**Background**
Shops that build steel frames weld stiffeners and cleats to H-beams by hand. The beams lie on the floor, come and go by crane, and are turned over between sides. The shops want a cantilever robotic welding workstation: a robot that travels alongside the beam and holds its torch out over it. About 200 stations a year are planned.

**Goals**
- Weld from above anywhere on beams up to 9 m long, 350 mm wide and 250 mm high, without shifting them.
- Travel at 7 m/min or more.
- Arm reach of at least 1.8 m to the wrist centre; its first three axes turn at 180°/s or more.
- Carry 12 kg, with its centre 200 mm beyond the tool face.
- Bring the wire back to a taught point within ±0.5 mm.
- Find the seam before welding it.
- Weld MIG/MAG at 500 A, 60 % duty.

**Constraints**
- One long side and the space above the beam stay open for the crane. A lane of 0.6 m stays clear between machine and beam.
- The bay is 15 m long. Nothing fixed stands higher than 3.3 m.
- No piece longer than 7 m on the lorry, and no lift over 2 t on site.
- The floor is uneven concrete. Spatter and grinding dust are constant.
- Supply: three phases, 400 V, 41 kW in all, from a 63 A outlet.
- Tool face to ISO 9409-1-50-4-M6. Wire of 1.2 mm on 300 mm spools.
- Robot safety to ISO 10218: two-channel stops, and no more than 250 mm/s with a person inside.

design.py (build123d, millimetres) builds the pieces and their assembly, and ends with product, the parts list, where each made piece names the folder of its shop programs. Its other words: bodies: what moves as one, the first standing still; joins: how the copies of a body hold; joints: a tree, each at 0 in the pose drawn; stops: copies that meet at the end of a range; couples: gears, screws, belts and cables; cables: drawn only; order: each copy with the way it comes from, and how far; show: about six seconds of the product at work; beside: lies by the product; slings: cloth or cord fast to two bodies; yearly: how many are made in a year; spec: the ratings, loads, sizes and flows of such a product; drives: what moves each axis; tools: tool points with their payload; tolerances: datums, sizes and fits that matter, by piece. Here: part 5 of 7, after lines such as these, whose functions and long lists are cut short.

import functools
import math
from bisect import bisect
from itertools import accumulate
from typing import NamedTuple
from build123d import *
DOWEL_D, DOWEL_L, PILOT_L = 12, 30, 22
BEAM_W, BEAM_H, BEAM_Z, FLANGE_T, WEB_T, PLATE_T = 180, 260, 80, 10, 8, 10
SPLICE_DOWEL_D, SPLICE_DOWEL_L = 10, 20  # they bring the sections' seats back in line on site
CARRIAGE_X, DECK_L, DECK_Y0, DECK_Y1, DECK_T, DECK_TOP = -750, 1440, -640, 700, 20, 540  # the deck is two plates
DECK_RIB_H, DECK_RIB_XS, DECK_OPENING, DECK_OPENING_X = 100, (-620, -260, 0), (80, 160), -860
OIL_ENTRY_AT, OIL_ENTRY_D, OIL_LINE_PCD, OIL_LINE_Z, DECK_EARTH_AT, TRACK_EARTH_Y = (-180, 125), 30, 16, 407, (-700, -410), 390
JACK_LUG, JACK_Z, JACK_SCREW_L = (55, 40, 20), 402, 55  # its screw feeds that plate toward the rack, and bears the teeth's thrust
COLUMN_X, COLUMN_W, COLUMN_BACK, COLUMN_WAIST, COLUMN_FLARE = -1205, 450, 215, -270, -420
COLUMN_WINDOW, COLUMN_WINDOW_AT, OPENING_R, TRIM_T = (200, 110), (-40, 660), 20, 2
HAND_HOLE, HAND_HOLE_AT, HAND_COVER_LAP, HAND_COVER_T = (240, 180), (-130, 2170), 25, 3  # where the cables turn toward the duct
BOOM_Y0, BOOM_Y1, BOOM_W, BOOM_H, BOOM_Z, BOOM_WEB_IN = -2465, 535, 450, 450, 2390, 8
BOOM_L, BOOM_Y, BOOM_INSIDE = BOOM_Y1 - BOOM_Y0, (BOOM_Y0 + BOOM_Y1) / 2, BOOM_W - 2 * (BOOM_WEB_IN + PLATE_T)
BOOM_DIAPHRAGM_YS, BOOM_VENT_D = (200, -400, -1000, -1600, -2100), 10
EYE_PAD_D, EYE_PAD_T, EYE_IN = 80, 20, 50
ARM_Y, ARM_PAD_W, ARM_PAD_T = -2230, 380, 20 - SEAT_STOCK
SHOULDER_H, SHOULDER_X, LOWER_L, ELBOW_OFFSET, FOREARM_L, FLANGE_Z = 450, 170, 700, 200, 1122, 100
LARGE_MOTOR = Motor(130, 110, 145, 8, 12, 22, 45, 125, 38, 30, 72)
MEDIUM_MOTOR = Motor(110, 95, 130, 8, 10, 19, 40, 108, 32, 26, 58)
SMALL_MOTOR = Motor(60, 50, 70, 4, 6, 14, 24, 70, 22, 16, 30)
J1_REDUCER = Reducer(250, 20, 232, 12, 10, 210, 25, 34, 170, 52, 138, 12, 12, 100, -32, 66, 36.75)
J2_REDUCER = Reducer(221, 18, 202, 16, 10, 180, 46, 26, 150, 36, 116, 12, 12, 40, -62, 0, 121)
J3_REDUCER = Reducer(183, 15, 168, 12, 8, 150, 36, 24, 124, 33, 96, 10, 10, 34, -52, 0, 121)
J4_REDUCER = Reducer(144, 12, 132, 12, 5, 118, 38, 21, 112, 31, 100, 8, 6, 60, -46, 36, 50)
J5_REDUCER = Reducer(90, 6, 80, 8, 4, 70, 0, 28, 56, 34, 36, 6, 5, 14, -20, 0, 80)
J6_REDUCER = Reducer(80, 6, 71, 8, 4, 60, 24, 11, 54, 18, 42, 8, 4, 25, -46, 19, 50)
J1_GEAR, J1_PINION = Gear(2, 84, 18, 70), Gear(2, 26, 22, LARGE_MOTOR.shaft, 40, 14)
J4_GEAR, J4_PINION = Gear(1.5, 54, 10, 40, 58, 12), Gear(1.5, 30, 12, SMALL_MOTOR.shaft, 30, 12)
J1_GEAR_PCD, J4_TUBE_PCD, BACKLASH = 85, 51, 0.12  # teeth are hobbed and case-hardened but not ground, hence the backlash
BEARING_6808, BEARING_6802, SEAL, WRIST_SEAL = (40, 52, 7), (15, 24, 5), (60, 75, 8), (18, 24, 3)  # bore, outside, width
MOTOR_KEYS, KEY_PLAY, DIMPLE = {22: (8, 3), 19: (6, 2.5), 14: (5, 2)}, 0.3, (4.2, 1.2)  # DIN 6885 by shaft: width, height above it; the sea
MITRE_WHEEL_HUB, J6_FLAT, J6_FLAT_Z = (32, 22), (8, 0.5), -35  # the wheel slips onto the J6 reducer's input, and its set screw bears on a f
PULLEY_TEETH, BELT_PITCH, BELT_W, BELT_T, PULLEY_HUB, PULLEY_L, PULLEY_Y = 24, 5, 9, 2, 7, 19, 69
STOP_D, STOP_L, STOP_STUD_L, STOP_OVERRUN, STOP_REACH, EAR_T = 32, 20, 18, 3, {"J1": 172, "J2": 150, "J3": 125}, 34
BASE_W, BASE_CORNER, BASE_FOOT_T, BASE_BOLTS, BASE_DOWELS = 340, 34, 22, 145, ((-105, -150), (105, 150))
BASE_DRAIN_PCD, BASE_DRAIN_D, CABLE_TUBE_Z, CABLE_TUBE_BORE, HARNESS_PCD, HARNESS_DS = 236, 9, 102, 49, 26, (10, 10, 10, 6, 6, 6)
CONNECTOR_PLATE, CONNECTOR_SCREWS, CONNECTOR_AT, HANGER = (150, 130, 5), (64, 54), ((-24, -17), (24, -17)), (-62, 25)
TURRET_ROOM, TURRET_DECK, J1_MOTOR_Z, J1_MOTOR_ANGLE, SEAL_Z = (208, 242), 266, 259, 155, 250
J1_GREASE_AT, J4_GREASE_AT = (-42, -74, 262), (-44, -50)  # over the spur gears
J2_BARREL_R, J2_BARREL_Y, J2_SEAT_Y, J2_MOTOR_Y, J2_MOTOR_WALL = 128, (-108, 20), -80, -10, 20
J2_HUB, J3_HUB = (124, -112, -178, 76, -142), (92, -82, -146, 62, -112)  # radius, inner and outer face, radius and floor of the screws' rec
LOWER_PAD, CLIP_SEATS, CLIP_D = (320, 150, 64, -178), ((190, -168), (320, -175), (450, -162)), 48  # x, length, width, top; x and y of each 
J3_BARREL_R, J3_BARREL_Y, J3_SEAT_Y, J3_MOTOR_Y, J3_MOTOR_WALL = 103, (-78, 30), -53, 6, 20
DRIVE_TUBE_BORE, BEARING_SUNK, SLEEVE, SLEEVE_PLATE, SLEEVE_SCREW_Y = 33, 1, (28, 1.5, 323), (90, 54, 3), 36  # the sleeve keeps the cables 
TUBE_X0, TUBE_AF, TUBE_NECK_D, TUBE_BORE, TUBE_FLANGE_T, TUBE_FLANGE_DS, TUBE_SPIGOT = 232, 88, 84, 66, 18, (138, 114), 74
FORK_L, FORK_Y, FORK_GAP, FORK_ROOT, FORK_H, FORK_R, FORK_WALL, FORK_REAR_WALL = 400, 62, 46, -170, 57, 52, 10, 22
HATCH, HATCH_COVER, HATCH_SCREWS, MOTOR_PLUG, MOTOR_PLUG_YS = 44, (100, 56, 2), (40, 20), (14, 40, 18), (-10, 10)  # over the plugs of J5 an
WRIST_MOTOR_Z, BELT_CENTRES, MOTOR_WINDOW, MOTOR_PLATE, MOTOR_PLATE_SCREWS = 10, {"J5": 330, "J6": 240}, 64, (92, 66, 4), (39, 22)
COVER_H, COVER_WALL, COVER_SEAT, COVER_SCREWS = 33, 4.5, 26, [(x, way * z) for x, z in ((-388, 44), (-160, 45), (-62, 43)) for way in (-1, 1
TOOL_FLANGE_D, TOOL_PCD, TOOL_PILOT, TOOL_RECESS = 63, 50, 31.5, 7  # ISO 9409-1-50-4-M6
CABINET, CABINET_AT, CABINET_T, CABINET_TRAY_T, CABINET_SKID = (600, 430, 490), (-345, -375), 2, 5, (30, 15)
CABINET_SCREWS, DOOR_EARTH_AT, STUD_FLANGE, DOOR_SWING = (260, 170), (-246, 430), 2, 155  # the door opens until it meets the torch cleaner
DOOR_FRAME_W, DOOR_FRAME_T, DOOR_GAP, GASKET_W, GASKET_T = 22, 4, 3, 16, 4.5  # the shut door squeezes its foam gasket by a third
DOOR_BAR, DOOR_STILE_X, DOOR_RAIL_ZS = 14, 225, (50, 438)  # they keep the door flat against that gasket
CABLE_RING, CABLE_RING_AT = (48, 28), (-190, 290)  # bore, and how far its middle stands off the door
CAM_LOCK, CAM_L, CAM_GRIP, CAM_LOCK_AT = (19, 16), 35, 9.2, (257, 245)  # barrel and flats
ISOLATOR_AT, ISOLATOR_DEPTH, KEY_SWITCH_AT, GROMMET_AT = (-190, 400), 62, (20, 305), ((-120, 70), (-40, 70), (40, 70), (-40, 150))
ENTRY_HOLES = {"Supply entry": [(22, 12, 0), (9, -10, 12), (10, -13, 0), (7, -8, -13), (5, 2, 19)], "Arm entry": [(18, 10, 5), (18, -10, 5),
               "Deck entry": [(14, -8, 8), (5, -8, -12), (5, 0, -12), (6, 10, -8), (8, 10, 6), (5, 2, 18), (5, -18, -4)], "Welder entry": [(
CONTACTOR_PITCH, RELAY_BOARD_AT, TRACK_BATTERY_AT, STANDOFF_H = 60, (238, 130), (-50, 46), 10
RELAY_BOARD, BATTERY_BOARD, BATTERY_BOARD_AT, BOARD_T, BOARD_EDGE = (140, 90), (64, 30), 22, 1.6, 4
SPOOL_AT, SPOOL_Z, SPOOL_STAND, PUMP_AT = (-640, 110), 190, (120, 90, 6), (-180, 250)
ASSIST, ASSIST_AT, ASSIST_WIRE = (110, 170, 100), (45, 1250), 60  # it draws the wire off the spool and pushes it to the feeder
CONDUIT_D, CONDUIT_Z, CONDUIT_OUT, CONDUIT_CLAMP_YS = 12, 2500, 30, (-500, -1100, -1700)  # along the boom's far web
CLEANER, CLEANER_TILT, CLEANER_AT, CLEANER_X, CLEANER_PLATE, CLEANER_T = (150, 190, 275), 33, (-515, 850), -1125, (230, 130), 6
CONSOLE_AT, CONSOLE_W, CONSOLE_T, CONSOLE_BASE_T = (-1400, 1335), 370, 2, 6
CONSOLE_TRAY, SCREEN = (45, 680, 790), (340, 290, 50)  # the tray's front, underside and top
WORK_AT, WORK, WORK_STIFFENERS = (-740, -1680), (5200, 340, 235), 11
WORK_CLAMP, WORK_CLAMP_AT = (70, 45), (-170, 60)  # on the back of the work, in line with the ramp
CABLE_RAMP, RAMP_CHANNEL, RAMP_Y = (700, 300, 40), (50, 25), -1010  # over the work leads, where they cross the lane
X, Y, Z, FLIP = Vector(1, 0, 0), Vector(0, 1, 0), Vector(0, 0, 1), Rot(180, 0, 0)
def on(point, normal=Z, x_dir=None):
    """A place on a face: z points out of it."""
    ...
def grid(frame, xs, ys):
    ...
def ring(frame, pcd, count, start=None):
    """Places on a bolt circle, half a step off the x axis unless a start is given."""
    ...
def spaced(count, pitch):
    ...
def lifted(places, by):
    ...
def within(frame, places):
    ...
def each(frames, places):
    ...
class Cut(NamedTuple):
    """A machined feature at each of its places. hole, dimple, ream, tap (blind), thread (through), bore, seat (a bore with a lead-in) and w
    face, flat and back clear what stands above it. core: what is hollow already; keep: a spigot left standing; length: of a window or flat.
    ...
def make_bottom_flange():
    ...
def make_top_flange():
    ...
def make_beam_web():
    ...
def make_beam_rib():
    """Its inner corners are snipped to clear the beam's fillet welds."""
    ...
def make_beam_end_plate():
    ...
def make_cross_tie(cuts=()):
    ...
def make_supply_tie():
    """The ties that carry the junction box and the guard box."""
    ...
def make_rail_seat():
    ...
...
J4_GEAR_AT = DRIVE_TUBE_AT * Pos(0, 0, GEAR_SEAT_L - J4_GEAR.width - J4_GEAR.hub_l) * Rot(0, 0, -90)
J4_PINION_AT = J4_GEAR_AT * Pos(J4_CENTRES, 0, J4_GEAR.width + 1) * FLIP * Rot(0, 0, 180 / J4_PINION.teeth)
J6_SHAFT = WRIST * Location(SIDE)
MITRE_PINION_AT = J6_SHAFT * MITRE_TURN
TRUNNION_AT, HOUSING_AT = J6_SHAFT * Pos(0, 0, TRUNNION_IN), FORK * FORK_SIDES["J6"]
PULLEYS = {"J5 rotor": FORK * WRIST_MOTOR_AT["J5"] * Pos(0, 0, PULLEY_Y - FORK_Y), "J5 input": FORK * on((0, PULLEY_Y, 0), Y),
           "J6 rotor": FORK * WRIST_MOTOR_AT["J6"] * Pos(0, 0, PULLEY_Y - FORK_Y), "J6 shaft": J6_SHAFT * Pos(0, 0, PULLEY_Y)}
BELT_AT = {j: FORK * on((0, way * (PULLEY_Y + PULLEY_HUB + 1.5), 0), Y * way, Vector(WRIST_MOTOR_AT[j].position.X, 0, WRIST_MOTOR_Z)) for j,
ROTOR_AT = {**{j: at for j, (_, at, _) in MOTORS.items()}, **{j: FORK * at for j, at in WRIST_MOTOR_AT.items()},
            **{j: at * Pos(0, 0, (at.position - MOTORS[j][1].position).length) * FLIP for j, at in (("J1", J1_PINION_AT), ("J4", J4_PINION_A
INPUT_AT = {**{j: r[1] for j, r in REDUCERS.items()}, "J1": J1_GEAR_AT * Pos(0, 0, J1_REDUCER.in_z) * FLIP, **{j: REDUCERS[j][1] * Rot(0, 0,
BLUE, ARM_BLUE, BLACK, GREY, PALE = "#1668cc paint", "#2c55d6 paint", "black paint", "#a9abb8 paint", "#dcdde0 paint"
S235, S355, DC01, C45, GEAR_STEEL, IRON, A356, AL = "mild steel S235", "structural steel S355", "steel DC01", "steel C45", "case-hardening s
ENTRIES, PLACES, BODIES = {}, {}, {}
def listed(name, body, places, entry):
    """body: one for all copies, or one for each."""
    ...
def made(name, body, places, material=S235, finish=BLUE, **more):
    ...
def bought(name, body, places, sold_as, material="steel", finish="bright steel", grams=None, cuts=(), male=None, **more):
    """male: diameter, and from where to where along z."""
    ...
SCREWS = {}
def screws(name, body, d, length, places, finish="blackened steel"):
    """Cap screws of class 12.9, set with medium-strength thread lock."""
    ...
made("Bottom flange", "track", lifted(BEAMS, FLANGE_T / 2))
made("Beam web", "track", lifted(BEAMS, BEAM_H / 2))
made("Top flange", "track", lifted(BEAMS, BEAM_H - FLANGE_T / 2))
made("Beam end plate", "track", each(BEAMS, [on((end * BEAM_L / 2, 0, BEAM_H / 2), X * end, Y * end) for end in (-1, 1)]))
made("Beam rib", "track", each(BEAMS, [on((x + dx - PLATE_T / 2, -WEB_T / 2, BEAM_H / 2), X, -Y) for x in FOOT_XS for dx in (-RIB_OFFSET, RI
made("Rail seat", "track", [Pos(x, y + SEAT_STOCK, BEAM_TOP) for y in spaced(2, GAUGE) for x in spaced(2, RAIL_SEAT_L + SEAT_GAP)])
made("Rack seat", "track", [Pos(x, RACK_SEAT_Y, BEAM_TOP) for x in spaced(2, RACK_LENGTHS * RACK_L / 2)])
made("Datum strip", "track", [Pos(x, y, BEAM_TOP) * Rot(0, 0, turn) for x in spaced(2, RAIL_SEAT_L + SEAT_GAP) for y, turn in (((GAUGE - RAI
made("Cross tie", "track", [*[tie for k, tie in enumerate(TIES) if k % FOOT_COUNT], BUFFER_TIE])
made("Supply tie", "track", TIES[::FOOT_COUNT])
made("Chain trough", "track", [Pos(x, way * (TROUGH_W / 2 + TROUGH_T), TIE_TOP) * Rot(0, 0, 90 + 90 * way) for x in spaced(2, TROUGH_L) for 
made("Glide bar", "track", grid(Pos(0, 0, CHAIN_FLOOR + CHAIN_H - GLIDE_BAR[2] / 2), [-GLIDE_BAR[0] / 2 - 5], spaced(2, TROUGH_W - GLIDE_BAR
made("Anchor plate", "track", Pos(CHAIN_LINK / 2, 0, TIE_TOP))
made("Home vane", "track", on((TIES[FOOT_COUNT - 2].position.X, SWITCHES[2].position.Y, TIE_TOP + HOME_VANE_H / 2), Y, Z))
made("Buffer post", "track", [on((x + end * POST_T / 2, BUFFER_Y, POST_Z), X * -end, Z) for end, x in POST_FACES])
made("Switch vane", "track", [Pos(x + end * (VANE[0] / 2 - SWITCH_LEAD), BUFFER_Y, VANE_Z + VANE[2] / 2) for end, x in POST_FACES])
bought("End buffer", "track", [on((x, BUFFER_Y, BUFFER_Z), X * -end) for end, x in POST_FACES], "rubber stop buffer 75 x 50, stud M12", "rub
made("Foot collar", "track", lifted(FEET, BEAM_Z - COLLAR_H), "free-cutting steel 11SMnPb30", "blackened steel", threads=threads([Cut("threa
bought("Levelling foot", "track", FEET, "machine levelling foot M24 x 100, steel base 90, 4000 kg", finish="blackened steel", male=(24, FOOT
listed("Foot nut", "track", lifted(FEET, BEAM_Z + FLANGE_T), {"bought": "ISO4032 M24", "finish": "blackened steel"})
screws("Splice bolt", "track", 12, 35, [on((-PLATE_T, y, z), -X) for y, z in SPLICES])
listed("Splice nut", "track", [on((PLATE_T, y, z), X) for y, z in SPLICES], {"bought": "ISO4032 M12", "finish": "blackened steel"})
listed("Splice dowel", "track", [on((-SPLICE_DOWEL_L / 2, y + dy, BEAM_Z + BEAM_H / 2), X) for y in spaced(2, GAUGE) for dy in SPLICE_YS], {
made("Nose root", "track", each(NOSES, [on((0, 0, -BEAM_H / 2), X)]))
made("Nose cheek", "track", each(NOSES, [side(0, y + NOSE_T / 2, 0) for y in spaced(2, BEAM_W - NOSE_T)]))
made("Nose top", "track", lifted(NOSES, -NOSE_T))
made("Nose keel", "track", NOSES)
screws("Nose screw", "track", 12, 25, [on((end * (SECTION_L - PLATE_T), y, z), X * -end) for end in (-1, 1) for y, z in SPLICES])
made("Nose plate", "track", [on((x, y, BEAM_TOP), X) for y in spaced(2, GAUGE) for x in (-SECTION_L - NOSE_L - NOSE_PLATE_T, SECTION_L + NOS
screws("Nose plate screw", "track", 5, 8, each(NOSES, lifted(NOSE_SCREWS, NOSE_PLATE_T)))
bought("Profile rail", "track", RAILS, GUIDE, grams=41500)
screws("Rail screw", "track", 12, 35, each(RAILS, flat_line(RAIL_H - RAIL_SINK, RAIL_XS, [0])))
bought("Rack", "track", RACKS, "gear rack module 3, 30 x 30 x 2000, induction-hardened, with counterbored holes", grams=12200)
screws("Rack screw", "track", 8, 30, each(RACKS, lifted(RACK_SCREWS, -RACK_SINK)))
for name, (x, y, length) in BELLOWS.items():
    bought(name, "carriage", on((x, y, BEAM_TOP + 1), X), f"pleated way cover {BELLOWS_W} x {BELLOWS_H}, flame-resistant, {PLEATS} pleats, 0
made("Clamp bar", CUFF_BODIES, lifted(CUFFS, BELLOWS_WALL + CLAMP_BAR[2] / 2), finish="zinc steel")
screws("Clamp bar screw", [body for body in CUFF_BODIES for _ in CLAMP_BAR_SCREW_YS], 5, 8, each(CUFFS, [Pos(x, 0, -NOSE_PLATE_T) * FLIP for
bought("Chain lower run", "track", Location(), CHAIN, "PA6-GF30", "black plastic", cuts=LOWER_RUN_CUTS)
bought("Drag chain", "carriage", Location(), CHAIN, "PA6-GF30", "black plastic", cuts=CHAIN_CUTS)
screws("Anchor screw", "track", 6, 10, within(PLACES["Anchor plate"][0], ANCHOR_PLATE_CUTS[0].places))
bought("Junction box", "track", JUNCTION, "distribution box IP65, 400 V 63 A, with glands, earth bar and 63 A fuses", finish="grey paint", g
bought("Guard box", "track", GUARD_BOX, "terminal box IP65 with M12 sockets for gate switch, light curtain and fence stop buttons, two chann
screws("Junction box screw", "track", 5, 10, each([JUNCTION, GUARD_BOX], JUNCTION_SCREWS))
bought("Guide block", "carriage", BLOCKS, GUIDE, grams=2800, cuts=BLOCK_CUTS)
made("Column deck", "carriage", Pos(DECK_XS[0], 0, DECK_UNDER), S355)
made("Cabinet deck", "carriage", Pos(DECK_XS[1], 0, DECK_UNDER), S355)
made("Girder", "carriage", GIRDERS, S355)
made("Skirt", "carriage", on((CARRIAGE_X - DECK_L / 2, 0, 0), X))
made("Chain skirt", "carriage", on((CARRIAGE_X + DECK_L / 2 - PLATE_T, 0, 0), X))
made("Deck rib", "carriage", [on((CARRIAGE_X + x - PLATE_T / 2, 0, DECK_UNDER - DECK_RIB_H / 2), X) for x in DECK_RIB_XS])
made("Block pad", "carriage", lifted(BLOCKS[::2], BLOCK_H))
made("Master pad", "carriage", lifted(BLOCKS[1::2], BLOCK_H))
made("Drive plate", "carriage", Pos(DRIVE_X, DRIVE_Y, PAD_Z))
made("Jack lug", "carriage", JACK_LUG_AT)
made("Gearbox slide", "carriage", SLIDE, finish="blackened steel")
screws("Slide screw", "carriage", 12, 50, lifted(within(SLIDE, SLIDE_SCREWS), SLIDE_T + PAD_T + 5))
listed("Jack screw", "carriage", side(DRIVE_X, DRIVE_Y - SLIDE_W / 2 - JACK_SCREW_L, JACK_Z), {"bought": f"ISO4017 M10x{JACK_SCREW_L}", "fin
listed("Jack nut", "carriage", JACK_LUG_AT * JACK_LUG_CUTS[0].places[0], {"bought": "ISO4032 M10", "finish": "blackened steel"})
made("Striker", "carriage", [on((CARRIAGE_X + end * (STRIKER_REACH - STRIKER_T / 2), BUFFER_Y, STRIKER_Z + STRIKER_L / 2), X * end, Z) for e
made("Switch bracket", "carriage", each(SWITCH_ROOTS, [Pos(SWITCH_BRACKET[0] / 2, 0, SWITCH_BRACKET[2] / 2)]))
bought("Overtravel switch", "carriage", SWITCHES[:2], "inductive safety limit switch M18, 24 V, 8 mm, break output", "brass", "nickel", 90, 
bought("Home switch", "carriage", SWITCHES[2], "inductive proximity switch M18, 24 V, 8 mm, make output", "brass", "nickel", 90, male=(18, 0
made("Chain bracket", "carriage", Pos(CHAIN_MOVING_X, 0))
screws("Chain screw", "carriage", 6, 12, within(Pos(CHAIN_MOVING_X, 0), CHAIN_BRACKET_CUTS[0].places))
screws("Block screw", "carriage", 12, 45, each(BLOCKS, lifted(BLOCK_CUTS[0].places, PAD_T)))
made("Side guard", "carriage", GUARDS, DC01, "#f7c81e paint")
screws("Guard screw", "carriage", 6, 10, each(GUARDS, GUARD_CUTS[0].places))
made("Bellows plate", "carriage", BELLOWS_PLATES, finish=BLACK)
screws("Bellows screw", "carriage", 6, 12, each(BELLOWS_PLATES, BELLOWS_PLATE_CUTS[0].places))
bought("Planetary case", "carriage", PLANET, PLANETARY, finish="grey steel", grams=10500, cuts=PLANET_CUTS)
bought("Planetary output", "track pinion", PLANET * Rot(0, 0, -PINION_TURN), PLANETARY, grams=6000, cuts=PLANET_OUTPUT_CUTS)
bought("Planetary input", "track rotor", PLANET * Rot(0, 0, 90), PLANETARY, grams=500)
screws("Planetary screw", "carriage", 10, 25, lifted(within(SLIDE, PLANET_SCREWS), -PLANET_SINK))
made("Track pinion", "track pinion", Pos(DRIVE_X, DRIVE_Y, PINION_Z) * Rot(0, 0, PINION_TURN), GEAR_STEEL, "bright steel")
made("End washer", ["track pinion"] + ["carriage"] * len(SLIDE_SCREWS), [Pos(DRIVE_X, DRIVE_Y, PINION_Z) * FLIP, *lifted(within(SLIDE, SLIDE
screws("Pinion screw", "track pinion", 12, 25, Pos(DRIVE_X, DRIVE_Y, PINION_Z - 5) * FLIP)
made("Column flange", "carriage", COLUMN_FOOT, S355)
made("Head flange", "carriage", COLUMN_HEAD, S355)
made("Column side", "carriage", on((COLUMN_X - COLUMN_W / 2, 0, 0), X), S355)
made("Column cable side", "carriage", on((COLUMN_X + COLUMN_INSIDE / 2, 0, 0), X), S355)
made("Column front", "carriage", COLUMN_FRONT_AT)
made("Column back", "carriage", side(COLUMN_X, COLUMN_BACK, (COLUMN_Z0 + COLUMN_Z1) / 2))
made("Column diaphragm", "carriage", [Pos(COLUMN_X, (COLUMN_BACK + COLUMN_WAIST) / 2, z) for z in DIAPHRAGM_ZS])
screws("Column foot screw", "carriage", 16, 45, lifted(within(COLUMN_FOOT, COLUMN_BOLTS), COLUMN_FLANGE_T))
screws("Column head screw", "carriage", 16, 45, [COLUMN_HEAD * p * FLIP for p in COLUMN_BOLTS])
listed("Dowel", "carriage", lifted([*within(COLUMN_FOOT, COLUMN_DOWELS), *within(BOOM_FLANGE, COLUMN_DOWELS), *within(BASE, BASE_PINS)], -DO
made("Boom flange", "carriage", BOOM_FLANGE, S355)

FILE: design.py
made("Boom bottom", "carriage", BOOM_FRAME * Pos(0, 0, PLATE_T / 2), S355)
made("Boom web", "carriage", grid(BOOM_FRAME * Pos(0, 0, BOOM_H / 2), [0], spaced(2, BOOM_INSIDE + PLATE_T)), S355)
made("Boom top", "carriage", BOOM_FRAME * Pos(0, 0, BOOM_H - PLATE_T / 2), S355)
made("Boom diaphragm", "carriage", [side(COLUMN_X, y, BOOM_Z + BOOM_H / 2) for y in BOOM_DIAPHRAGM_YS])
made("Boom end", "carriage", [side(COLUMN_X, y, BOOM_Z + BOOM_H / 2) for y in (BOOM_Y0 + BOOM_WEB_IN + PLATE_T, BOOM_Y1 - BOOM_WEB_IN)])
made("Eye pad", "carriage", EYE_PLACES)
bought("Lifting eye", "carriage", [p * Pos(0, 0, EYE_PAD_T) * Rot(0, 0, 30) for p in EYE_PLACES], "eye bolt DIN580 M20, 1200 kg", finish=BLUE, male=(20, 0, -30))
made("Arm pad", "carriage", BASE * Pos(0, 0, -ARM_PAD_T))
bought("Deck trim", "carriage", Pos(DECK_OPENING_X, 0, DECK_TOP), "rubber edge protection for 20 mm plate, cut to length", "rubber", "black rubber")
bought("Window trim", "carriage", on((COLUMN_X + COLUMN_W / 2, *COLUMN_WINDOW_AT), X), "rubber edge protection for 12 mm plate, cut to length", "rubber", "black rubber")
made("Hand hole cover", "carriage", CABLE_SIDE * Pos(*HAND_HOLE_AT))
screws("Hand hole screw", "carriage", 6, 12, within(PLACES["Hand hole cover"][0], HAND_COVER_CUTS[0].places))
bought("Oil line grommet", "carriage", Pos(*OIL_ENTRY_AT, DECK_TOP), "rubber grommet for a 30 hole, pierced for seven lines", "rubber NBR", "black rubber")
made("Cable duct", "carriage", DUCT_AT, "galvanised steel DX51D", "zinc steel")
screws("Duct screw", "carriage", 6, 10, within(DUCT_AT, DUCT_CUTS[0].places))

# Motors and reducers
for motor, (title, sold_as, grams) in MOTOR_NAMES.items():
    axes = [j for j in MOTORS if MOTORS[j][0] is motor]
    for part, finish, mass in zip(("stator", "rotor", "brake", "encoder"), (BLACK, "bright steel", BLACK, "black plastic"), grams):
        turns = part == "rotor"
        bought(f"{title} {part}", [f"{j} rotor" if turns else MOTORS[j][2] for j in axes], [ROTOR_AT[j] if turns else MOTORS[j][1] for j in axes], sold_as, finish=finish, grams=mass)
for j, (m, at, body) in MOTORS.items():
    screws(f"{j[0].upper()}{j[1:]} motor screw", body, m.screw, 25 if m is not SMALL_MOTOR else 12 if j == "J4" else 10, ring(at * Pos(0, 0, -m.flange) * FLIP, m.pcd, 4))
for j, (r, at, bodies, sold_as, grams) in REDUCERS.items():  # the flanges of reducers and motors, the base's foot, the connector plate, the hatch and the belt covers are sealed with liquid gasket
    bought(f"{j} reducer case", bodies[0], at, sold_as, finish=ARM_BLUE, grams=grams[0])
    bought(f"{j} reducer output", bodies[1], {"J1": BASE * J1_AT, "J2": LOWER * side(0, J2_SEAT_Y, 0), "J3": LOWER * side(LOWER_L, J3_SEAT_Y, 0), "J5": WRIST * side(0, FORK_Y + r.flange, 0), "J6": TOOL * J6_AT}.get(j, at), sold_as, grams=grams[1], cuts=output_cuts(r))
    bought(f"{j} reducer input", bodies[2], INPUT_AT[j], sold_as, grams=grams[2], cuts=input_cuts(r))
    screws(f"{j} case screw", bodies[0], r.screw, {"J1": 35, "J2": 35, "J3": 30, "J4": 25}.get(j, 14), ring(at * (FLIP if j == "J5" else Pos(0, 0, r.flange)), r.pcd, r.count), ARM_BLUE)
for j, length, face in (("J1", 55, BASE * BASE_UNDER), ("J2", 45, LOWER * side(0, J2_HUB[4], 0)), ("J3", 40, LOWER * side(LOWER_L, J3_HUB[4], 0)), ("J4", 25, TUBE * Pos(0, 0, TUBE_FLANGE_T)), ("J5", 14, WRIST * J5_SCREW_FACE), ("J6", 12, TOOL * TOOL_FACE * Pos(0, 0, -6))):
    r, _, bodies, *_ = REDUCERS[j]
    screws(f"{j} output screw", bodies[1], r.out_screw, length, ring(face, r.out_pcd, r.out_count), ARM_BLUE)

# Arm
made("Arm base", "carriage", BASE, IRON, ARM_BLUE)
screws("Base screw", "carriage", 16, 40, lifted(within(BASE, BASE_SCREWS), BASE_FOOT_T))
made("Cable tube", "carriage", BASE * Pos(0, 0, CABLE_TUBE_Z), S355, "bright steel")
bought("Harness clamp", "carriage", BASE * Pos(0, 0, CABLE_TUBE_Z), "split cable clamp grommet for six cables, for a 49 bore", "rubber NBR", "black rubber")
made("Connector plate", "carriage", PLUGS, finish=PALE)
screws("Connector plate screw", "carriage", 5, 12, within(PLUGS, CONNECTOR_PLATE_CUTS[0].places))
bought("Arm connector", "carriage", lifted(within(PLUGS, CONNECTOR_PLACES), CONNECTOR_PLATE[2]), "circular connector M30, keyed, 32 poles, 600 V 20 A, socket and plug", "aluminium", "dark grey paint", 220, male=(30, 0, -20))
bought("Connector ring nut", "carriage", [p * FLIP for p in within(PLUGS, CONNECTOR_PLACES)], "knurled ring nut M30 x 1.5", "brass", "nickel", cuts=[Cut("thread", [Pos(0, 0, 5)], 30, 5)])
made("Battery board", "carriage", [BATTERY_AT, TRACK_BATTERY], "FR4", "green")
made("Stop block", "carriage", BASE * STOP_BLOCK_AT, finish=ARM_BLUE)
screws("Stop block screw", "carriage", 10, 25, lifted(within(BASE * STOP_BLOCK_AT, STOP_BLOCK_SCREWS), -STOP_BLOCK_SINK))
made("Turret", "turret", TURRET, IRON, ARM_BLUE)
bought("Shaft seal", "turret", TURRET * Pos(0, 0, SEAL_Z) * FLIP, "radial shaft seal DIN 3760 A 60x75x8", "rubber NBR", "black rubber")
made("J1 gear", "J1 gear", J1_GEAR_AT, GEAR_STEEL, "bright steel")
screws("J1 gear screw", "J1 gear", 5, 30, within(J1_GEAR_AT, J1_GEAR_CUTS[0].places))
made("J1 pinion", "J1 rotor", J1_PINION_AT, GEAR_STEEL, "bright steel")
made("Lower arm", "lower arm", LOWER, IRON, ARM_BLUE)
listed("Grease plug", ["lower arm", "lower arm", "turret", "elbow"], [*[LOWER * c.places[0] for c in GREASE_PORTS], TURRET * Pos(J1_GREASE_AT), ELBOW * J4_GREASE_PORT], {"bought": "ISO4026 M10x12"})
bought("Stop buffer", ["turret", "lower arm", "lower arm"], [TURRET * J1_STOP_AT, *within(LOWER, LOWER_STOPS)], "stop pin 32 x 20 with a polyurethane jacket, stud M16", finish="black rubber", grams=110, male=(16, 0, -STOP_STUD_L))
bought("Hose clip", ["lower arm"] * 3 + ["carriage", "turret"], CLIPS, f"conduit holder {CLIP_D}, one screw", "PA6", "light grey plastic")
screws("Clip screw", ["lower arm"] * 3 + ["turret"], 6, 16, lifted(CLIPS[:3] + CLIPS[4:], 7))
screws("Hanger screw", "carriage", 6, 20, lifted(CLIPS[3:4], 7))
made("Elbow housing", "elbow", ELBOW, A356, ARM_BLUE)
made("Drive tube", "J4 gear", DRIVE_TUBE_AT, C45, "bright steel")
screws("Drive tube screw", "J4 gear", 4, 16, ring(DRIVE_TUBE_AT * Pos(0, 0, DRIVE_TUBE_END - 8) * FLIP, J4_TUBE_PCD, 6))
made("J4 gear", "J4 gear", J4_GEAR_AT, GEAR_STEEL, "bright steel")
made("J4 pinion", "J4 rotor", J4_PINION_AT, GEAR_STEEL, "bright steel")
made("Sleeve plate", "elbow", ELBOW * ELBOW_BACK, finish="zinc steel")
made("Cable sleeve", "elbow", ELBOW * ELBOW_BACK * Pos(0, 0, SLEEVE_PLATE[2] - SLEEVE[2] / 2), finish="zinc steel")
screws("Sleeve screw", "elbow", 4, 10, within(ELBOW * ELBOW_BACK, SLEEVE_PLATE_CUTS[0].places))
LARGE_BEARINGS, SMALL_BEARINGS = [DRIVE_TUBE_AT, HOUSING_AT * Pos(0, 0, -BEARING_6808[2])], lifted([J6_SHAFT], MITRE_BACK) + lifted([J6_SHAFT], FORK_Y - BEARING_6802[2])
bought("Bearing 6808 outer ring", ["elbow", "forearm"], LARGE_BEARINGS, "deep groove ball bearing 6808-2RS C3 40x52x7", grams=21)
bought("Bearing 6808 inner ring", ["J4 gear", "wrist"], LARGE_BEARINGS, "deep groove ball bearing 6808-2RS C3 40x52x7", grams=12)
listed("Bearing 6802 outer ring", "wrist", SMALL_BEARINGS, {"bought": "BEARING 6802"})
listed("Bearing 6802 inner ring", "J6 shaft", SMALL_BEARINGS, {"bought": "BEARING 6802"})
made("Forearm tube", "forearm", TUBE, A356, ARM_BLUE)
screws("Fork screw", "forearm", 6, 30, ring(TUBE * Pos(0, 0, TUBE_L - TUBE_FLANGE_T) * FLIP, *TUBE_RING), ARM_BLUE)
made("Wrist fork", "forearm", FORK, A356, ARM_BLUE)
made("Hatch cover", "forearm", FORK * HATCH_AT, "aluminium 5052-H32", ARM_BLUE)
bought("Motor plugs", "forearm", FORK * HATCH_AT, "two keyed inline hybrid connectors, 630 V 8 A, IP67, on a holder", "PA6", "black plastic", 60, MOTOR_PLUG_CUTS)
screws("Hatch screw", "forearm", 4, 10, lifted(within(FORK * HATCH_AT, HATCH_HOLES), HATCH_COVER[2]), ARM_BLUE)
screws("Plug screw", "forearm", 4, 8, lifted(within(FORK * HATCH_AT, PLUG_SCREWS), HATCH_COVER[2]), ARM_BLUE)
made("Motor plate", "forearm", within(FORK, WRIST_MOTOR_AT.values()), finish="zinc steel")
screws("Motor plate screw", "forearm", 5, 14, each(PLACES["Motor plate"], lifted(PLATE_SCREWS, MOTOR_PLATE[2])))
bought("Timing pulley", list(PULLEYS), PULLEYS.values(), "timing pulley HTD 5M, 24 teeth, for a 9 mm belt, bore 14 with keyway", "aluminium", "aluminium", cuts=PULLEY_CUTS)
SEATED = 2 * (DIMPLE[1] + 0.3)  # off the diameter, where the screw's tip lies in a dimple
HUBS = [("J4 gear", J4_GEAR_AT, J4_GEAR_CUTS, J4_GEAR.bore), ("J4 rotor", J4_PINION_AT, J4_PINION_CUTS, J4_PINION.bore), *[(body, at, PULLEY_CUTS, SMALL_MOTOR.shaft - SEATED * (body == "J6 shaft")) for body, at in PULLEYS.items()],
        ("J1 rotor", J1_PINION_AT, J1_PINION_CUTS, J1_PINION.bore), ("J6 shaft", MITRE_PINION_AT, MITRE_PINION_CUTS, BEARING_6802[0] - SEATED), ("J6 input", WRIST, MITRE_WHEEL_CUTS, J6_REDUCER.in_d - 2 * J6_FLAT[1])]
SET_SCREW_AT = [at * cut.places[0] * Pos(0, 0, bore / 2 + 6 - math.hypot(*tuple(cut.places[0].position)[:2])) for _, at, (cut,), bore in HUBS]
listed("Set screw", [body for body, *_ in HUBS], SET_SCREW_AT, {"bought": "ISO4026 M4x6"})
for j, at in BELT_AT.items():
    bought(f"{j} belt", "forearm", at, f"timing belt HTD {2 * BELT_CENTRES[j] + PULLEY_TEETH * BELT_PITCH}-5M-9", "rubber", "black rubber")
made("Belt cover", "forearm", within(FORK, FORK_SIDES.values()), A356, ARM_BLUE)
screws("Cover screw", "forearm", 4, 35, each(PLACES["Belt cover"], lifted(COVER_HOLES, COVER_SEAT)))
made("Bearing housing", "forearm", HOUSING_AT, AL, "aluminium")
screws("Housing screw", "forearm", 4, 14, within(HOUSING_AT, BEARING_HOUSING_CUTS[0].places))
made("Wrist body", "wrist", WRIST, A356, ARM_BLUE)
bought("Wrist seal", "flange", TOOL * Pos(0, 0, WRIST_SEAL_Z), "radial shaft seal G 18x24x3", "rubber NBR", "black rubber")
made("Trunnion", "wrist", TRUNNION_AT, C45, "bright steel")
screws("Trunnion screw", "wrist", 4, 12, within(TRUNNION_AT, TRUNNION_CUTS[0].places))
made("Mitre shaft", "J6 shaft", J6_SHAFT, C45, "bright steel")
bought("Mitre pinion", "J6 shaft", MITRE_PINION_AT, "bevel mitre gear, module 1.5, 28 teeth, hardened, bore 15", cuts=MITRE_PINION_CUTS)
bought("Mitre wheel", "J6 input", WRIST, "bevel mitre gear, module 1.5, 28 teeth, hardened, bore 25", cuts=MITRE_WHEEL_CUTS)
made("Tool flange", "flange", TOOL, C45, "blackened steel")
made("Wrist sleeve", "wrist", WRIST * FLIP, C45, "bright steel")

listed("Tool dowel", "flange", TOOL * TOOL_FLANGE_CUTS[3].places[0] * Pos(0, 0, -6), {"bought": "ISO2338 6x12"})

# Welding gear
made("Feeder bracket", "elbow", ELBOW, finish=BLACK)
screws("Feeder bracket screw", "elbow", 8, 20, within(ELBOW, FEEDER_BRACKET_CUTS[0].places))
bought("Wire feeder", "elbow", ELBOW, "robot wire feeder, four rolls, 24 V 100 W, with gas valve", "PA6", "#26262a plastic", 5500, FEEDER_CUTS)
screws("Feeder screw", "elbow", 6, 20, within(ELBOW, FEEDER_BRACKET_CUTS[1].places))
bought("Shock sensor", "flange", TOOL, "torch shock sensor, hollow, ISO 9409-1-50-4-M6, 24 V contact", "aluminium", "aluminium", 620, SHOCK_CUTS)
screws("Shock sensor screw", "flange", 6, 20, ring(TOOL * TOOL_FACE * Pos(0, 0, 10), TOOL_PCD, 4))
GUN = "water-cooled MIG torch 500 A, extended neck, with water-cooled power cable"
bought("Torch body", "flange", TORCH, GUN, "brass", "black plastic", 550, male=(30, SHOCK_END, SHOCK_END - 15))
bought("Torch neck", "flange", TORCH, GUN, "brass", "#c9a56e paint", 750)
bought("Gas nozzle", "flange", TORCH * NOZZLE_AT, GUN, "copper", "#c9a56e paint", 70)
bought("Contact tip", "flange", TORCH * NOZZLE_AT, GUN, "copper", "copper", 25)
made("Sensor bracket", "flange", TOOL * SENSOR_PLATE_AT, "aluminium 5052-H32", "aluminium")
bought("Seam sensor", "flange", TOOL, "line-laser seam sensor, 24 V 8 W, Ethernet", "aluminium", BLACK, 600, SENSOR_CUTS)
screws("Sensor screw", "flange", 5, 16, within(TOOL * SENSOR_PLATE_AT, SENSOR_PLATE_CUTS[0].places))

# Cabinet
made("Cabinet tray", "carriage", CABINET_FRAME * TRAY_AT, finish=GREY)
made("Cabinet shell", "carriage", CABINET_FRAME, DC01, "#3a3c44 paint")
made("Cabinet skid", "carriage", grid(CABINET_FRAME * Pos(0, 0, -CABINET_SKID[1] / 2), [0], spaced(2, 2 * CABINET_SCREWS[1])), finish=BLACK)
made("Door frame", "carriage", DOOR * Pos(0, 0, -DOOR_GAP - DOOR_FRAME_T), finish=GREY)
screws("Cabinet screw", "carriage", 8, 35, lifted(within(CABINET_FRAME, CABINET_FLOOR_SCREWS), CABINET_TRAY_T))
for name, sold_as, grams in (("Arm amplifier", "servo amplifier, six axes, 400 V 12 kW, with safe torque off and braking resistor", 11000), ("Track amplifier", "servo amplifier 400 V 3 kW, with safe torque off", 2800),
                             ("Motion controller", "robot motion controller, seven axes, 16 inputs and 16 outputs, 24 V 40 W", 1400), ("Power supply", "power supply 400 V to 24 V 20 A, fused", 1300),
                             ("Contactor", "safety contactor 400 V 25 A, coil 24 V, with mirror contact and varistor", 500), ("Mains filter", "mains filter with circuit breaker 400 V 20 A", 1200), ("Earth terminal", "earth terminal block, six ways, 10 mm2, bonded by its screws", 150),
                             ("Welder breaker", "circuit breaker, three poles, 400 V 50 A", 400), ("Welder contactor", "safety contactor 400 V 63 A, coil 24 V, with mirror contact and varistor", 900),
                             ("Safety controller", "safety controller PL e, 20 inputs with test pulses, monitored reset, feedback loops, 8 outputs with delay, 24 V", 400)):
    bought(name, "carriage", within(CABINET_FRAME, UNIT_AT[name]), sold_as, "aluminium", "dark grey plastic", grams)
screws("Unit screw", "carriage", 5, 8, lifted(within(CABINET_FRAME, WALL_SCREWS), 3))
bought("Standoff", "carriage", [*within(CABINET_FRAME, WALL_STANDOFFS), *[PLUGS * p * FLIP for p in BATTERY_STANDOFFS]], "hexagon standoff M3 x 10, male and female", "brass", "brass", cuts=STANDOFF_CUTS, male=(3, 0, -5))
made("Relay board", "carriage", RELAY_AT, "FR4", "green")
screws("Board screw", "carriage", 3, 6, lifted(PLACES["Standoff"], STANDOFF_H + BOARD_T))
bought("Cabinet fan", "carriage", CABINET_FRAME * FILTER_PLACES[0], "filter fan 204, IP54, with G3 mat, 105 m3/h, 24 V 10 W", "ABS", "light grey plastic", 800, FILTER_CUTS)
bought("Exit filter", "carriage", CABINET_FRAME * FILTER_PLACES[1], "exit filter 204, IP54, with G3 mat", "ABS", "dark grey plastic", 300, FILTER_CUTS)
screws("Fan screw", "carriage", 4, 8, within(CABINET_FRAME, CABINET_SHELL_CUTS[0].places))
for name, at in ENTRY_AT.items():
    bought(name, "track" if name == "Console entry" else "carriage", at, f"split clamping grommet for a {GROMMET_D} hole and {len(ENTRY_HOLES[name])} cables", "rubber", "black rubber")
made("Cabinet door", "door", DOOR, DC01, GREY)
made("Door rail", "door", grid(DOOR * Pos(0, 0, -DOOR_BAR / 2), [0], DOOR_RAIL_ZS), finish=GREY)
made("Door stile", "door", [DOOR * Pos(x, sum(DOOR_RAIL_ZS) / 2, -DOOR_BAR / 2) * Rot(0, 0, 90) for x in (-DOOR_STILE_X, DOOR_STILE_X)], finish=GREY)
bought("Door gasket", "door", DOOR * Pos(0, 0, -GASKET_T), f"self-adhesive EPDM foam strip {GASKET_W} x {GASKET_T}, cut to length", "foam", "black rubber")
bought("Hinge pin", "carriage", HINGES, "weld-on lift-off hinge 10 x 50, pin half", finish=GREY)
bought("Hinge socket", "door", HINGES, "weld-on lift-off hinge 10 x 50, socket half", finish=GREY)
bought("Cable ring", "door", DOOR * Pos(*CABLE_RING_AT) * FLIP, f"weld-on cable clamp {CABLE_RING[0]}, with its tie", finish=GREY)
CAM_LOCK_NAME = "cam lock 19 x 16 with key, quarter turn, cam 35"
bought("Lock barrel", "door", LOCK, CAM_LOCK_NAME, "zinc", "chrome", male=(CAM_LOCK[0], 0, 0.2 - CAM_GRIP))
bought("Lock plug", "lock cam", LOCK, CAM_LOCK_NAME, "zinc", "chrome")
bought("Lock cam", "lock cam", LOCK, CAM_LOCK_NAME, finish="zinc steel")
bought("Lock ring nut", "door", LOCK * Pos(0, 0, -CABINET_T) * FLIP, "knurled ring nut M19 x 1", "brass", "nickel", cuts=[Cut("thread", [Pos(0, 0, 5)], CAM_LOCK[0], 5)])
bought("Earth lug", list(EARTHS), EARTHS.values(), "crimp ring terminal M5, 10 mm2, on bare metal", "copper", "tin")
bought("Earth washer", list(EARTHS), lifted(EARTHS.values(), 1), "toothed lock washer for M5, DIN 6798 A", finish="zinc steel")
screws("Earth screw", ["track", "carriage"], 5, 8, lifted([EARTHS["track"], EARTHS["carriage"]], 2), "zinc steel")
bought("Earth stud", "door", EARTHS["door"], "weld-on earthing stud M5 x 12, with a contact flange 14", male=(5, 12, 0))
listed("Earth nut", "door", EARTHS["door"] * Pos(0, 0, 2), {"bought": "ISO4032 M5"})
ISOLATOR = "main switch and emergency isolator 400 V 63 A, red on yellow, 22 mm"
bought("Isolator", "door", DOOR * Pos(*ISOLATOR_AT, CABINET_T), ISOLATOR, "PA6", "#e0303c plastic", 80, male=(22, 0, -10))
bought("Isolator block", "door", PLACES["Isolator"], ISOLATOR, "PA6", "dark grey plastic", 130)
bought("Key switch", ["door", "track"], [DOOR * Pos(*KEY_SWITCH_AT, CABINET_T), CONSOLE * CONSOLE_KEY_AT], "key switch with wing knob, 22 mm, two make contacts, 24 V 3 A", "PA6", "black plastic", 60, male=(22, 0, -16))
bought("Emergency stop", ["track", "carriage"], [CONSOLE * CONSOLE_STOP_AT, CABINET_FRAME * RIGHT_WALL_PLACES[0]], "emergency stop button 22 mm, two break contacts, 24 V 3 A", "PA6", "red plastic", 70, male=(22, 0, -16))
bought("Reset button", "track", CONSOLE * CONSOLE_RESET_AT, "push button 22 mm, lit, one make contact, 24 V", "PA6", "#2f6fe0 plastic", 40, male=(22, 0, -16))
bought("Pendant socket", "carriage", CABINET_FRAME * RIGHT_WALL_PLACES[1], "circular socket M22, 19 poles, for a pendant with stop button and enabling switch, with bridging plug", "brass", "nickel", 120, male=(22, 0, -20))
bought("Switch ring nut", ["door", "door", "track", "track", "carriage", "track", "carriage"], [p * Pos(0, 0, -CABINET_T) * FLIP for name in ("Isolator", "Key switch", "Emergency stop", "Reset button", "Pendant socket") for p in PLACES[name]],
       "knurled ring nut M22 x 1.5", "PA6", "black plastic", cuts=[Cut("thread", [Pos(0, 0, 5)], 22, 5)])

# Equipment on the deck
WELDING_SET = "MIG/MAG power source 500 A, 400 V 31 kVA, on its water cooler"
bought("Water cooler", "carriage", WELDER_FRAME, WELDING_SET, finish="#18181c paint", grams=26000)
bought("Power source", "carriage", WELDER_FRAME, WELDING_SET, finish="#14224e paint", grams=50000)
bought("Power source front", "carriage", WELDER_FRAME, WELDING_SET, "ABS", "#18181c plastic", 2500)
bought("Power source panel", "carriage", WELDER_FRAME * PANEL_AT, WELDING_SET, "PC", "#d8dcea plastic", 400)
screws("Welder screw", "carriage", 8, 20, lifted(within(WELDER_FRAME, WELDER_SCREWS), 5))
made("Spool stand", "carriage", SPOOL_FRAME)
screws("Spool stand screw", "carriage", 8, 20, within(SPOOL_FRAME, SPOOL_STAND_CUTS[0].places))
SPOOL = "welding wire 1.2 mm, 15 kg, on a D300 spool with its braked hub"
bought("Spool hub", "carriage", SPOOL_FRAME * SPOOL_AXIS, SPOOL, "PA6", "black plastic", 450, SPOOL_HUB_CUTS)
bought("Wire spool", "carriage", SPOOL_FRAME * SPOOL_AXIS, SPOOL, finish="copper", grams=15800)
screws("Spool screw", "carriage", 12, 30, SPOOL_FRAME * SPOOL_AXIS * Pos(0, 0, -SPOOL_STAND[2]) * FLIP)
bought("Assist drive", "carriage", CABLE_SIDE * Pos(*ASSIST_AT), "wire assist drive, torque-controlled, two rolls, 24 V 60 W", "aluminium", "#26262a paint", 3500)
screws("Assist screw", "carriage", 6, 14, lifted(within(CABLE_SIDE * Pos(*ASSIST_AT), ASSIST_SCREWS), 4))
bought("Conduit clamp", "carriage", CONDUIT_CLAMPS, f"pipe clamp DIN 3015 for {CONDUIT_D} mm, on a weld plate", finish=BLUE, grams=90)
bought("Oil pump", "carriage", Pos(*PUMP_AT, DECK_TOP), "central lubrication pump 1.5 l, 24 V 20 W", "PC", "#c8b070 plastic", 3200)
screws("Pump screw", "carriage", 8, 20, within(Pos(*PUMP_AT, DECK_TOP + 5), PUMP_SCREWS))
made("Cleaner base", "carriage", CLEANER_BASE, finish=BLACK)
made("Cleaner cheek", "carriage", [on((CLEANER_X + x - CLEANER_T / 2, 0, 0), X) for x in spaced(2, CLEANER[0] - 20)], finish=BLACK)
made("Cleaner shelf", "carriage", CLEANER_FRAME * Pos(0, 0, -CLEANER_T), finish=BLACK)
screws("Cleaner base screw", "carriage", 8, 16, within(CLEANER_BASE, CLEANER_BASE_CUTS[0].places))
bought("Torch cleaner", "carriage", CLEANER_FRAME, "torch cleaning station with wire cutter, 6 bar, 24 V", "aluminium", "#55565a paint", 9500, CLEANER_CUTS)
screws("Cleaner screw", "carriage", 8, 20, lifted(within(CLEANER_FRAME, CLEANER_SCREWS), CLEANER_T))
bought("Air unit", "carriage", AIR_UNIT_AT, "air filter, regulator, oiler and 24 V dump valve G1/4, 10 bar", "aluminium", "#33353a paint", 650)

screws("Air unit screw", "carriage", 6, 12, lifted(within(AIR_UNIT_AT, AIR_UNIT_SCREWS), 3))

# Console and work
made("Console base", "track", CONSOLE, finish=PALE)
made("Console side", "track", [CONSOLE * side(0, y + CONSOLE_T / 2, 0) for y in spaced(2, CONSOLE_W - CONSOLE_T)], DC01, PALE)
made("Console back", "track", CONSOLE, DC01, PALE)
made("Console front", "track", CONSOLE, DC01, PALE)
made("Console crest", "track", CONSOLE * CONSOLE_CREST_AT, DC01, PALE)
made("Console door", "track", CONSOLE * CONSOLE_DOOR_AT, DC01, PALE)
screws("Console door screw", "track", 4, 8, within(CONSOLE * CONSOLE_DOOR_AT, CONSOLE_DOOR_CUTS[0].places))
made("Console tray", "track", CONSOLE, DC01, PALE)
made("Tray floor", "track", CONSOLE * Pos(0, 0, CONSOLE_TRAY[1] - CONSOLE_T / 2), DC01, PALE)
made("Tray cheek", "track", [CONSOLE * side(0, y + CONSOLE_T / 2, 0) for y in spaced(2, CONSOLE_INSIDE - CONSOLE_T)], DC01, PALE)
bought("Panel computer", "track", CONSOLE * SCREEN_AT, "industrial touch panel computer 15 inch, 24 V 60 W", "aluminium", "#202024 plastic", 4200)
listed("Clinch nut", "track", [CONSOLE * p * Pos(0, 0, -CONSOLE_T) * FLIP for p in CONSOLE_FRONT_CUTS[0].places + CONSOLE_BACK_CUTS[0].places], {"bought": "CLINCH M4"})
screws("Computer screw", "track", 4, 12, lifted(within(CONSOLE * SCREEN_AT, SCREEN_SCREWS), 6))
bought("Cable ramp", "track", Pos(WORK_CLAMP_AT[0], RAMP_Y, 0) * Rot(0, 0, 90), "drop-over rubber cable ramp 300 x 40, channel 50 x 25, cut to 700", "rubber", "black rubber", 5700)
bought("Workpiece", "track", Pos(*WORK_AT, WORK[2] / 2), "welded H-beam 340 x 235 with stiffeners", finish="#4d3c38 paint", prop=True)
bought("Work clamp", "track", on((WORK_CLAMP_AT[0], WORK_AT[1] + WORK[1] / 2, WORK_CLAMP_AT[1]), Y), "work clamp 500 A with a switchable pot magnet of 400 N", finish="zinc steel", grams=1100)


def placed(name, shape):
    return [place * shape for place in PLACES[name]]


def screwed(name):
    return placed(name, cap_screw(*SCREWS[name]))


if __name__ == "__main__":
    assembly = Compound(children=[
        *placed("Bottom flange", make_bottom_flange()),  # Bottom flange
        *placed("Beam web", make_beam_web()),  # Beam web
        *placed("Top flange", make_top_flange()),  # Top flange
        *placed("Beam end plate", make_beam_end_plate()),  # Beam end plate
        *placed("Beam rib", make_beam_rib()),  # Beam rib
        *placed("Rail seat", make_rail_seat()),  # Rail seat
        *placed("Rack seat", make_rack_seat()),  # Rack seat
        *placed("Datum strip", make_datum_strip()),  # Datum strip
        *placed("Cross tie", make_cross_tie()),  # Cross tie
        *placed("Supply tie", make_supply_tie()),  # Supply tie
        *placed("Chain trough", make_chain_trough()),  # Chain trough
        *placed("Glide bar", make_glide_bar()),  # Glide bar
        *placed("Anchor plate", make_anchor_plate()),  # Anchor plate
        *placed("Home vane", make_home_vane()),  # Home vane
        *placed("Buffer post", make_buffer_post()),  # Buffer post
        *placed("Switch vane", make_switch_vane()),  # Switch vane
        *placed("End buffer", make_end_buffer()),  # End buffer
        *placed("Foot collar", make_foot_collar()),  # Foot collar
        *placed("Levelling foot", make_levelling_foot()),  # Levelling foot
        *placed("Foot nut", hexagon_nut(24)),  # Foot nut
        *screwed("Splice bolt"),  # Splice bolt
        *placed("Splice nut", hexagon_nut(12)),  # Splice nut
        *placed("Splice dowel", dowel(SPLICE_DOWEL_D, SPLICE_DOWEL_L)),  # Splice dowel
        *placed("Nose root", make_nose_root()),  # Nose root
        *placed("Nose cheek", make_nose_cheek()),  # Nose cheek
        *placed("Nose top", make_nose_top()),  # Nose top
        *placed("Nose keel", make_nose_keel()),  # Nose keel
        *screwed("Nose screw"),  # Nose screw
        *placed("Nose plate", make_nose_plate()),  # Nose plate
        *screwed("Nose plate screw"),  # Nose plate screw
        *placed("Profile rail", make_rail()),  # Profile rail
        *screwed("Rail screw"),  # Rail screw
        *placed("Rack", make_rack()),  # Rack
        *screwed("Rack screw"),  # Rack screw
        *placed("Short rail bellows", bellows(BELLOWS["Short rail bellows"][2], over_rack=False)),  # Short rail bellows
        *placed("Short rack bellows", bellows(BELLOWS["Short rack bellows"][2], over_rack=True)),  # Short rack bellows
        *placed("Long rail bellows", bellows(BELLOWS["Long rail bellows"][2], over_rack=False)),  # Long rail bellows
        *placed("Long rack bellows", bellows(BELLOWS["Long rack bellows"][2], over_rack=True)),  # Long rack bellows
        *placed("Clamp bar", make_clamp_bar()),  # Clamp bar
        *screwed("Clamp bar screw"),  # Clamp bar screw
        *placed("Chain lower run", make_chain_lower_run()),  # Chain lower run
        *placed("Drag chain", make_drag_chain()),  # Drag chain
        *screwed("Anchor screw"),  # Anchor screw
        *placed("Junction box", make_junction_box()),  # Junction box
        *placed("Guard box", make_junction_box()),  # Guard box
        *screwed("Junction box screw"),  # Junction box screw
        *placed("Guide block", make_guide_block()),  # Guide block
        *placed("Column deck", make_column_deck()),  # Column deck
        *placed("Cabinet deck", make_cabinet_deck()),  # Cabinet deck
        *placed("Girder", make_girder()),  # Girder
        *placed("Skirt", make_skirt()),  # Skirt
        *placed("Chain skirt", make_chain_skirt()),  # Chain skirt
        *placed("Deck rib", make_deck_rib()),  # Deck rib
        *placed("Block pad", make_block_pad()),  # Block pad
        *placed("Master pad", make_master_pad()),  # Master pad
        *placed("Drive plate", make_drive_plate()),  # Drive plate
        *placed("Jack lug", make_jack_lug()),  # Jack lug
        *placed("Gearbox slide", make_gearbox_slide()),  # Gearbox slide
        *screwed("Slide screw"),  # Slide screw
        *placed("Jack screw", hexagon_bolt(10, JACK_SCREW_L)),  # Jack screw
        *placed("Jack nut", hexagon_nut(10)),  # Jack nut
        *placed("Striker", make_striker()),  # Striker
        *placed("Switch bracket", make_switch_bracket()),  # Switch bracket
        *placed("Overtravel switch", make_overtravel_switch()),  # Overtravel switch
        *placed("Home switch", make_overtravel_switch()),  # Home switch
        *placed("Chain bracket", make_chain_bracket()),  # Chain bracket
        *screwed("Chain screw"),  # Chain screw
        *screwed("Block screw"),  # Block screw
        *placed("Side guard", make_side_guard()),  # Side guard
        *screwed("Guard screw"),  # Guard screw
        *placed("Bellows plate", make_bellows_plate()),  # Bellows plate
        *screwed("Bellows screw"),  # Bellows screw
        *placed("Planetary case", make_planetary_case()),  # Planetary case
        *placed("Planetary output", make_planetary_output()),  # Planetary output
        *placed("Planetary input", make_planetary_input()),  # Planetary input
        *screwed("Planetary screw"),  # Planetary screw
        *placed("Track pinion", make_track_pinion()),  # Track pinion
        *placed("End washer", make_end_washer()),  # End washer
        *screwed("Pinion screw"),  # Pinion screw
        *placed("Column flange", make_column_flange()),  # Column flange
        *placed("Head flange", make_head_flange()),  # Head flange
        *placed("Column side", make_column_side()),  # Column side
        *placed("Column cable side", make_column_cable_side()),  # Column cable side
        *placed("Column front", make_column_front()),  # Column front
        *placed("Column back", make_column_back()),  # Column back
        *placed("Column diaphragm", make_column_diaphragm()),  # Column diaphragm
        *screwed("Column foot screw"),  # Column foot screw
        *screwed("Column head screw"),  # Column head screw
        *placed("Dowel", dowel(DOWEL_D, DOWEL_L)),  # Dowel
        *placed("Boom flange", make_boom_flange()),  # Boom flange
        *placed("Boom bottom", make_boom_bottom()),  # Boom bottom
        *placed("Boom web", make_boom_web()),  # Boom web
        *placed("Boom top", make_boom_top()),  # Boom top
        *placed("Boom diaphragm", make_boom_diaphragm()),  # Boom diaphragm
        *placed("Boom end", make_boom_end()),  # Boom end
        *placed("Eye pad", make_eye_pad()),  # Eye pad
        *placed("Lifting eye", make_lifting_eye()),  # Lifting eye
        *placed("Arm pad", make_arm_pad()),  # Arm pad
        *placed("Deck trim", make_deck_trim()),  # Deck trim
        *placed("Window trim", make_window_trim()),  # Window trim
        *placed("Hand hole cover", make_hand_hole_cover()),  # Hand hole cover
        *screwed("Hand hole screw"),  # Hand hole screw
        *placed("Oil line grommet", make_oil_line_grommet()),  # Oil line grommet
        *placed("Cable duct", make_cable_duct()),  # Cable duct
        *screwed("Duct screw"),  # Duct screw
        *placed("Large servo stator", motor_stator(LARGE_MOTOR)),  # Large servo stator
        *placed("Large servo rotor", motor_rotor(LARGE_MOTOR)),  # Large servo rotor
        *placed("Large servo brake", motor_brake(LARGE_MOTOR)),  # Large servo brake
        *placed("Large servo encoder", motor_encoder(LARGE_MOTOR)),  # Large servo encoder
        *placed("Medium servo stator", motor_stator(MEDIUM_MOTOR)),  # Medium servo stator
        *placed("Medium servo rotor", motor_rotor(MEDIUM_MOTOR)),  # Medium servo rotor
        *placed("Medium servo brake", motor_brake(MEDIUM_MOTOR)),  # Medium servo brake
        *placed("Medium servo encoder", motor_encoder(MEDIUM_MOTOR)),  # Medium servo encoder
        *placed("Small servo stator", motor_stator(SMALL_MOTOR)),  # Small servo stator
        *placed("Small servo rotor", motor_rotor(SMALL_MOTOR)),  # Small servo rotor
        *placed("Small servo brake", motor_brake(SMALL_MOTOR)),  # Small servo brake
        *placed("Small servo encoder", motor_encoder(SMALL_MOTOR)),  # Small servo encoder
        *screwed("Track motor screw"),  # Track motor screw
        *screwed("J1 motor screw"),  # J1 motor screw
        *screwed("J2 motor screw"),  # J2 motor screw
        *screwed("J3 motor screw"),  # J3 motor screw
        *screwed("J4 motor screw"),  # J4 motor screw
        *screwed("J5 motor screw"),  # J5 motor screw
        *screwed("J6 motor screw"),  # J6 motor screw
        *placed("J1 reducer case", reducer_case(J1_REDUCER)),  # J1 reducer case
        *placed("J1 reducer output", reducer_output(J1_REDUCER)),  # J1 reducer output
        *placed("J1 reducer input", reducer_input(J1_REDUCER)),  # J1 reducer input
        *screwed("J1 case screw"),  # J1 case screw
        *placed("J2 reducer case", reducer_case(J2_REDUCER)),  # J2 reducer case
        *placed("J2 reducer output", reducer_output(J2_REDUCER)),  # J2 reducer output
        *placed("J2 reducer input", reducer_input(J2_REDUCER, LARGE_MOTOR, J2_SEAT_Y - J2_MOTOR_Y)),  # J2 reducer input
        *screwed("J2 case screw"),  # J2 case screw
        *placed("J3 reducer case", reducer_case(J3_REDUCER)),  # J3 reducer case
        *placed("J3 reducer output", reducer_output(J3_REDUCER)),  # J3 reducer output
        *placed("J3 reducer input", reducer_input(J3_REDUCER, MEDIUM_MOTOR, J3_SEAT_Y - J3_MOTOR_Y)),  # J3 reducer input
        *screwed("J3 case screw"),  # J3 case screw
        *placed("J4 reducer case", reducer_case(J4_REDUCER)),  # J4 reducer case
        *placed("J4 reducer output", reducer_output(J4_REDUCER)),  # J4 reducer output
        *placed("J4 reducer input", reducer_input(J4_REDUCER)),  # J4 reducer input
        *screwed("J4 case screw"),  # J4 case screw
        *placed("J5 reducer case", reducer_case(J5_REDUCER)),  # J5 reducer case
        *placed("J5 reducer output", reducer_output(J5_REDUCER)),  # J5 reducer output
        *placed("J5 reducer input", reducer_input(J5_REDUCER)),  # J5 reducer input
        *screwed("J5 case screw"),  # J5 case screw
        *placed("J6 reducer case", reducer_case(J6_REDUCER)),  # J6 reducer case
        *placed("J6 reducer output", reducer_output(J6_REDUCER)),  # J6 reducer output
        *placed("J6 reducer input", reducer_input(J6_REDUCER)),  # J6 reducer input
        *screwed("J6 case screw"),  # J6 case screw
        *screwed("J1 output screw"),  # J1 output screw
        *screwed("J2 output screw"),  # J2 output screw
        *screwed("J3 output screw"),  # J3 output screw
        *screwed("J4 output screw"),  # J4 output screw
        *screwed("J5 output screw"),  # J5 output screw
        *screwed("J6 output screw"),  # J6 output screw
        *placed("Arm base", make_arm_base()),  # Arm base
        *screwed("Base screw"),  # Base screw
        *placed("Cable tube", make_cable_tube()),  # Cable tube
        *placed("Harness clamp", make_harness_clamp()),  # Harness clamp
        *placed("Connector plate", make_connector_plate()),  # Connector plate
        *screwed("Connector plate screw"),  # Connector plate screw
        *placed("Arm connector", make_arm_connector()),  # Arm connector
        *placed("Connector ring nut", ring_nut(30)),  # Connector ring nut
        *placed("Battery board", make_battery_board()),  # Battery board
        *placed("Stop block", make_stop_block()),  # Stop block
        *screwed("Stop block screw"),  # Stop block screw
        *placed("Turret", make_turret()),  # Turret
        *placed("Shaft seal", lip_seal(*SEAL)),  # Shaft seal
        *placed("J1 gear", make_j1_gear()),  # J1 gear
        *screwed("J1 gear screw"),  # J1 gear screw
        *placed("J1 pinion", make_j1_pinion()),  # J1 pinion
        *placed("Lower arm", make_lower_arm()),  # Lower arm
        *placed("Grease plug", set_screw(10, 12)),  # Grease plug
        *placed("Stop buffer", make_stop_buffer()),  # Stop buffer
        *placed("Hose clip", make_hose_clip()),  # Hose clip
        *screwed("Clip screw"),  # Clip screw
        *screwed("Hanger screw"),  # Hanger screw
        *placed("Elbow housing", make_elbow_housing()),  # Elbow housing
        *placed("Drive tube", make_drive_tube()),  # Drive tube
        *screwed("Drive tube screw"),  # Drive tube screw
        *placed("J4 gear", make_j4_gear()),  # J4 gear
        *placed("J4 pinion", make_j4_pinion()),  # J4 pinion
        *placed("Sleeve plate", make_sleeve_plate()),  # Sleeve plate
        *placed("Cable sleeve", make_cable_sleeve()),  # Cable sleeve
        *screwed("Sleeve screw"),  # Sleeve screw
        *placed("Bearing 6808 outer ring", bearing_ring(BEARING_6808, outer=True)),  # Bearing 6808 outer ring
        *placed("Bearing 6808 inner ring", bearing_ring(BEARING_6808, outer=False)),  # Bearing 6808 inner ring
        *placed("Bearing 6802 outer ring", bearing_ring(BEARING_6802, outer=True)),  # Bearing 6802 outer ring
        *placed("Bearing 6802 inner ring", bearing_ring(BEARING_6802, outer=False)),  # Bearing 6802 inner ring
        *placed("Forearm tube", make_forearm_tube()),  # Forearm tube
        *screwed("Fork screw"),  # Fork screw
        *placed("Wrist fork", make_wrist_fork()),  # Wrist fork
        *placed("Hatch cover", make_hatch_cover()),  # Hatch cover
        *placed("Motor plugs", make_motor_plugs()),  # Motor plugs
        *screwed("Hatch screw"),  # Hatch screw
        *screwed("Plug screw"),  # Plug screw
        *placed("Motor plate", make_motor_plate()),  # Motor plate
        *screwed("Motor plate screw"),  # Motor plate screw
        *placed("Timing pulley", make_pulley()),  # Timing pulley
        *placed("Set screw", set_screw(4, 6)),  # Set screw
        *placed("J5 belt", make_j5_belt()),  # J5 belt
        *placed("J6 belt", make_j6_belt()),  # J6 belt
        *placed("Belt cover", make_belt_cover()),  # Belt cover
        *screwed("Cover screw"),  # Cover screw
        *placed("Bearing housing", make_bearing_housing()),  # Bearing housing
        *screwed("Housing screw"),  # Housing screw
        *placed("Wrist body", make_wrist_body()),  # Wrist body
        *placed("Wrist seal", make_wrist_seal()),  # Wrist seal
        *placed("Trunnion", make_trunnion()),  # Trunnion
        *screwed("Trunnion screw"),  # Trunnion screw
        *placed("Mitre shaft", make_mitre_shaft()),  # Mitre shaft
        *placed("Mitre pinion", make_mitre_pinion()),  # Mitre pinion
        *placed("Mitre wheel", make_mitre_wheel()),  # Mitre wheel
        *placed("Tool flange", make_tool_flange()),  # Tool flange
        *placed("Wrist sleeve", make_wrist_sleeve()),  # Wrist sleeve
        *placed("Tool dowel", dowel(6, 12)),  # Tool dowel
        *placed("Feeder bracket", make_feeder_bracket()),  # Feeder bracket
        *screwed("Feeder bracket screw"),  # Feeder bracket screw
        *placed("Wire feeder", make_wire_feeder()),  # Wire feeder
        *screwed("Feeder screw"),  # Feeder screw
        *placed("Shock sensor", make_shock_sensor()),  # Shock sensor
        *screwed("Shock sensor screw"),  # Shock sensor screw
        *placed("Torch body", make_torch_body()),  # Torch body
        *placed("Torch neck", make_torch_neck()),  # Torch neck
        *placed("Gas nozzle", make_gas_nozzle()),  # Gas nozzle
        *placed("Contact tip", make_contact_tip()),  # Contact tip
        *placed("Sensor bracket", make_sensor_bracket()),  # Sensor bracket
        *placed("Seam sensor", make_seam_sensor()),  # Seam sensor
        *screwed("Sensor screw"),  # Sensor screw
        *placed("Cabinet tray", make_cabinet_tray()),  # Cabinet tray
        *placed("Cabinet shell", make_cabinet_shell()),  # Cabinet shell
        *placed("Cabinet skid", make_cabinet_skid()),  # Cabinet skid
        *placed("Door frame", make_door_frame()),  # Door frame
        *screwed("Cabinet screw"),  # Cabinet screw
        *placed("Arm amplifier", wall_unit("Arm amplifier")),  # Arm amplifier
        *placed("Track amplifier", wall_unit("Track amplifier")),  # Track amplifier
        *placed("Motion controller", wall_unit("Motion controller")),  # Motion controller
        *placed("Power supply", wall_unit("Power supply")),  # Power supply
        *placed("Contactor", wall_unit("Contactor")),  # Contactor
        *placed("Mains filter", wall_unit("Mains filter")),  # Mains filter
        *placed("Earth terminal", wall_unit("Earth terminal")),  # Earth terminal
        *placed("Welder breaker", wall_unit("Welder breaker")),  # Welder breaker
        *placed("Welder contactor", wall_unit("Welder contactor")),  # Welder contactor
        *placed("Safety controller", wall_unit("Safety controller")),  # Safety controller
        *screwed("Unit screw"),  # Unit screw
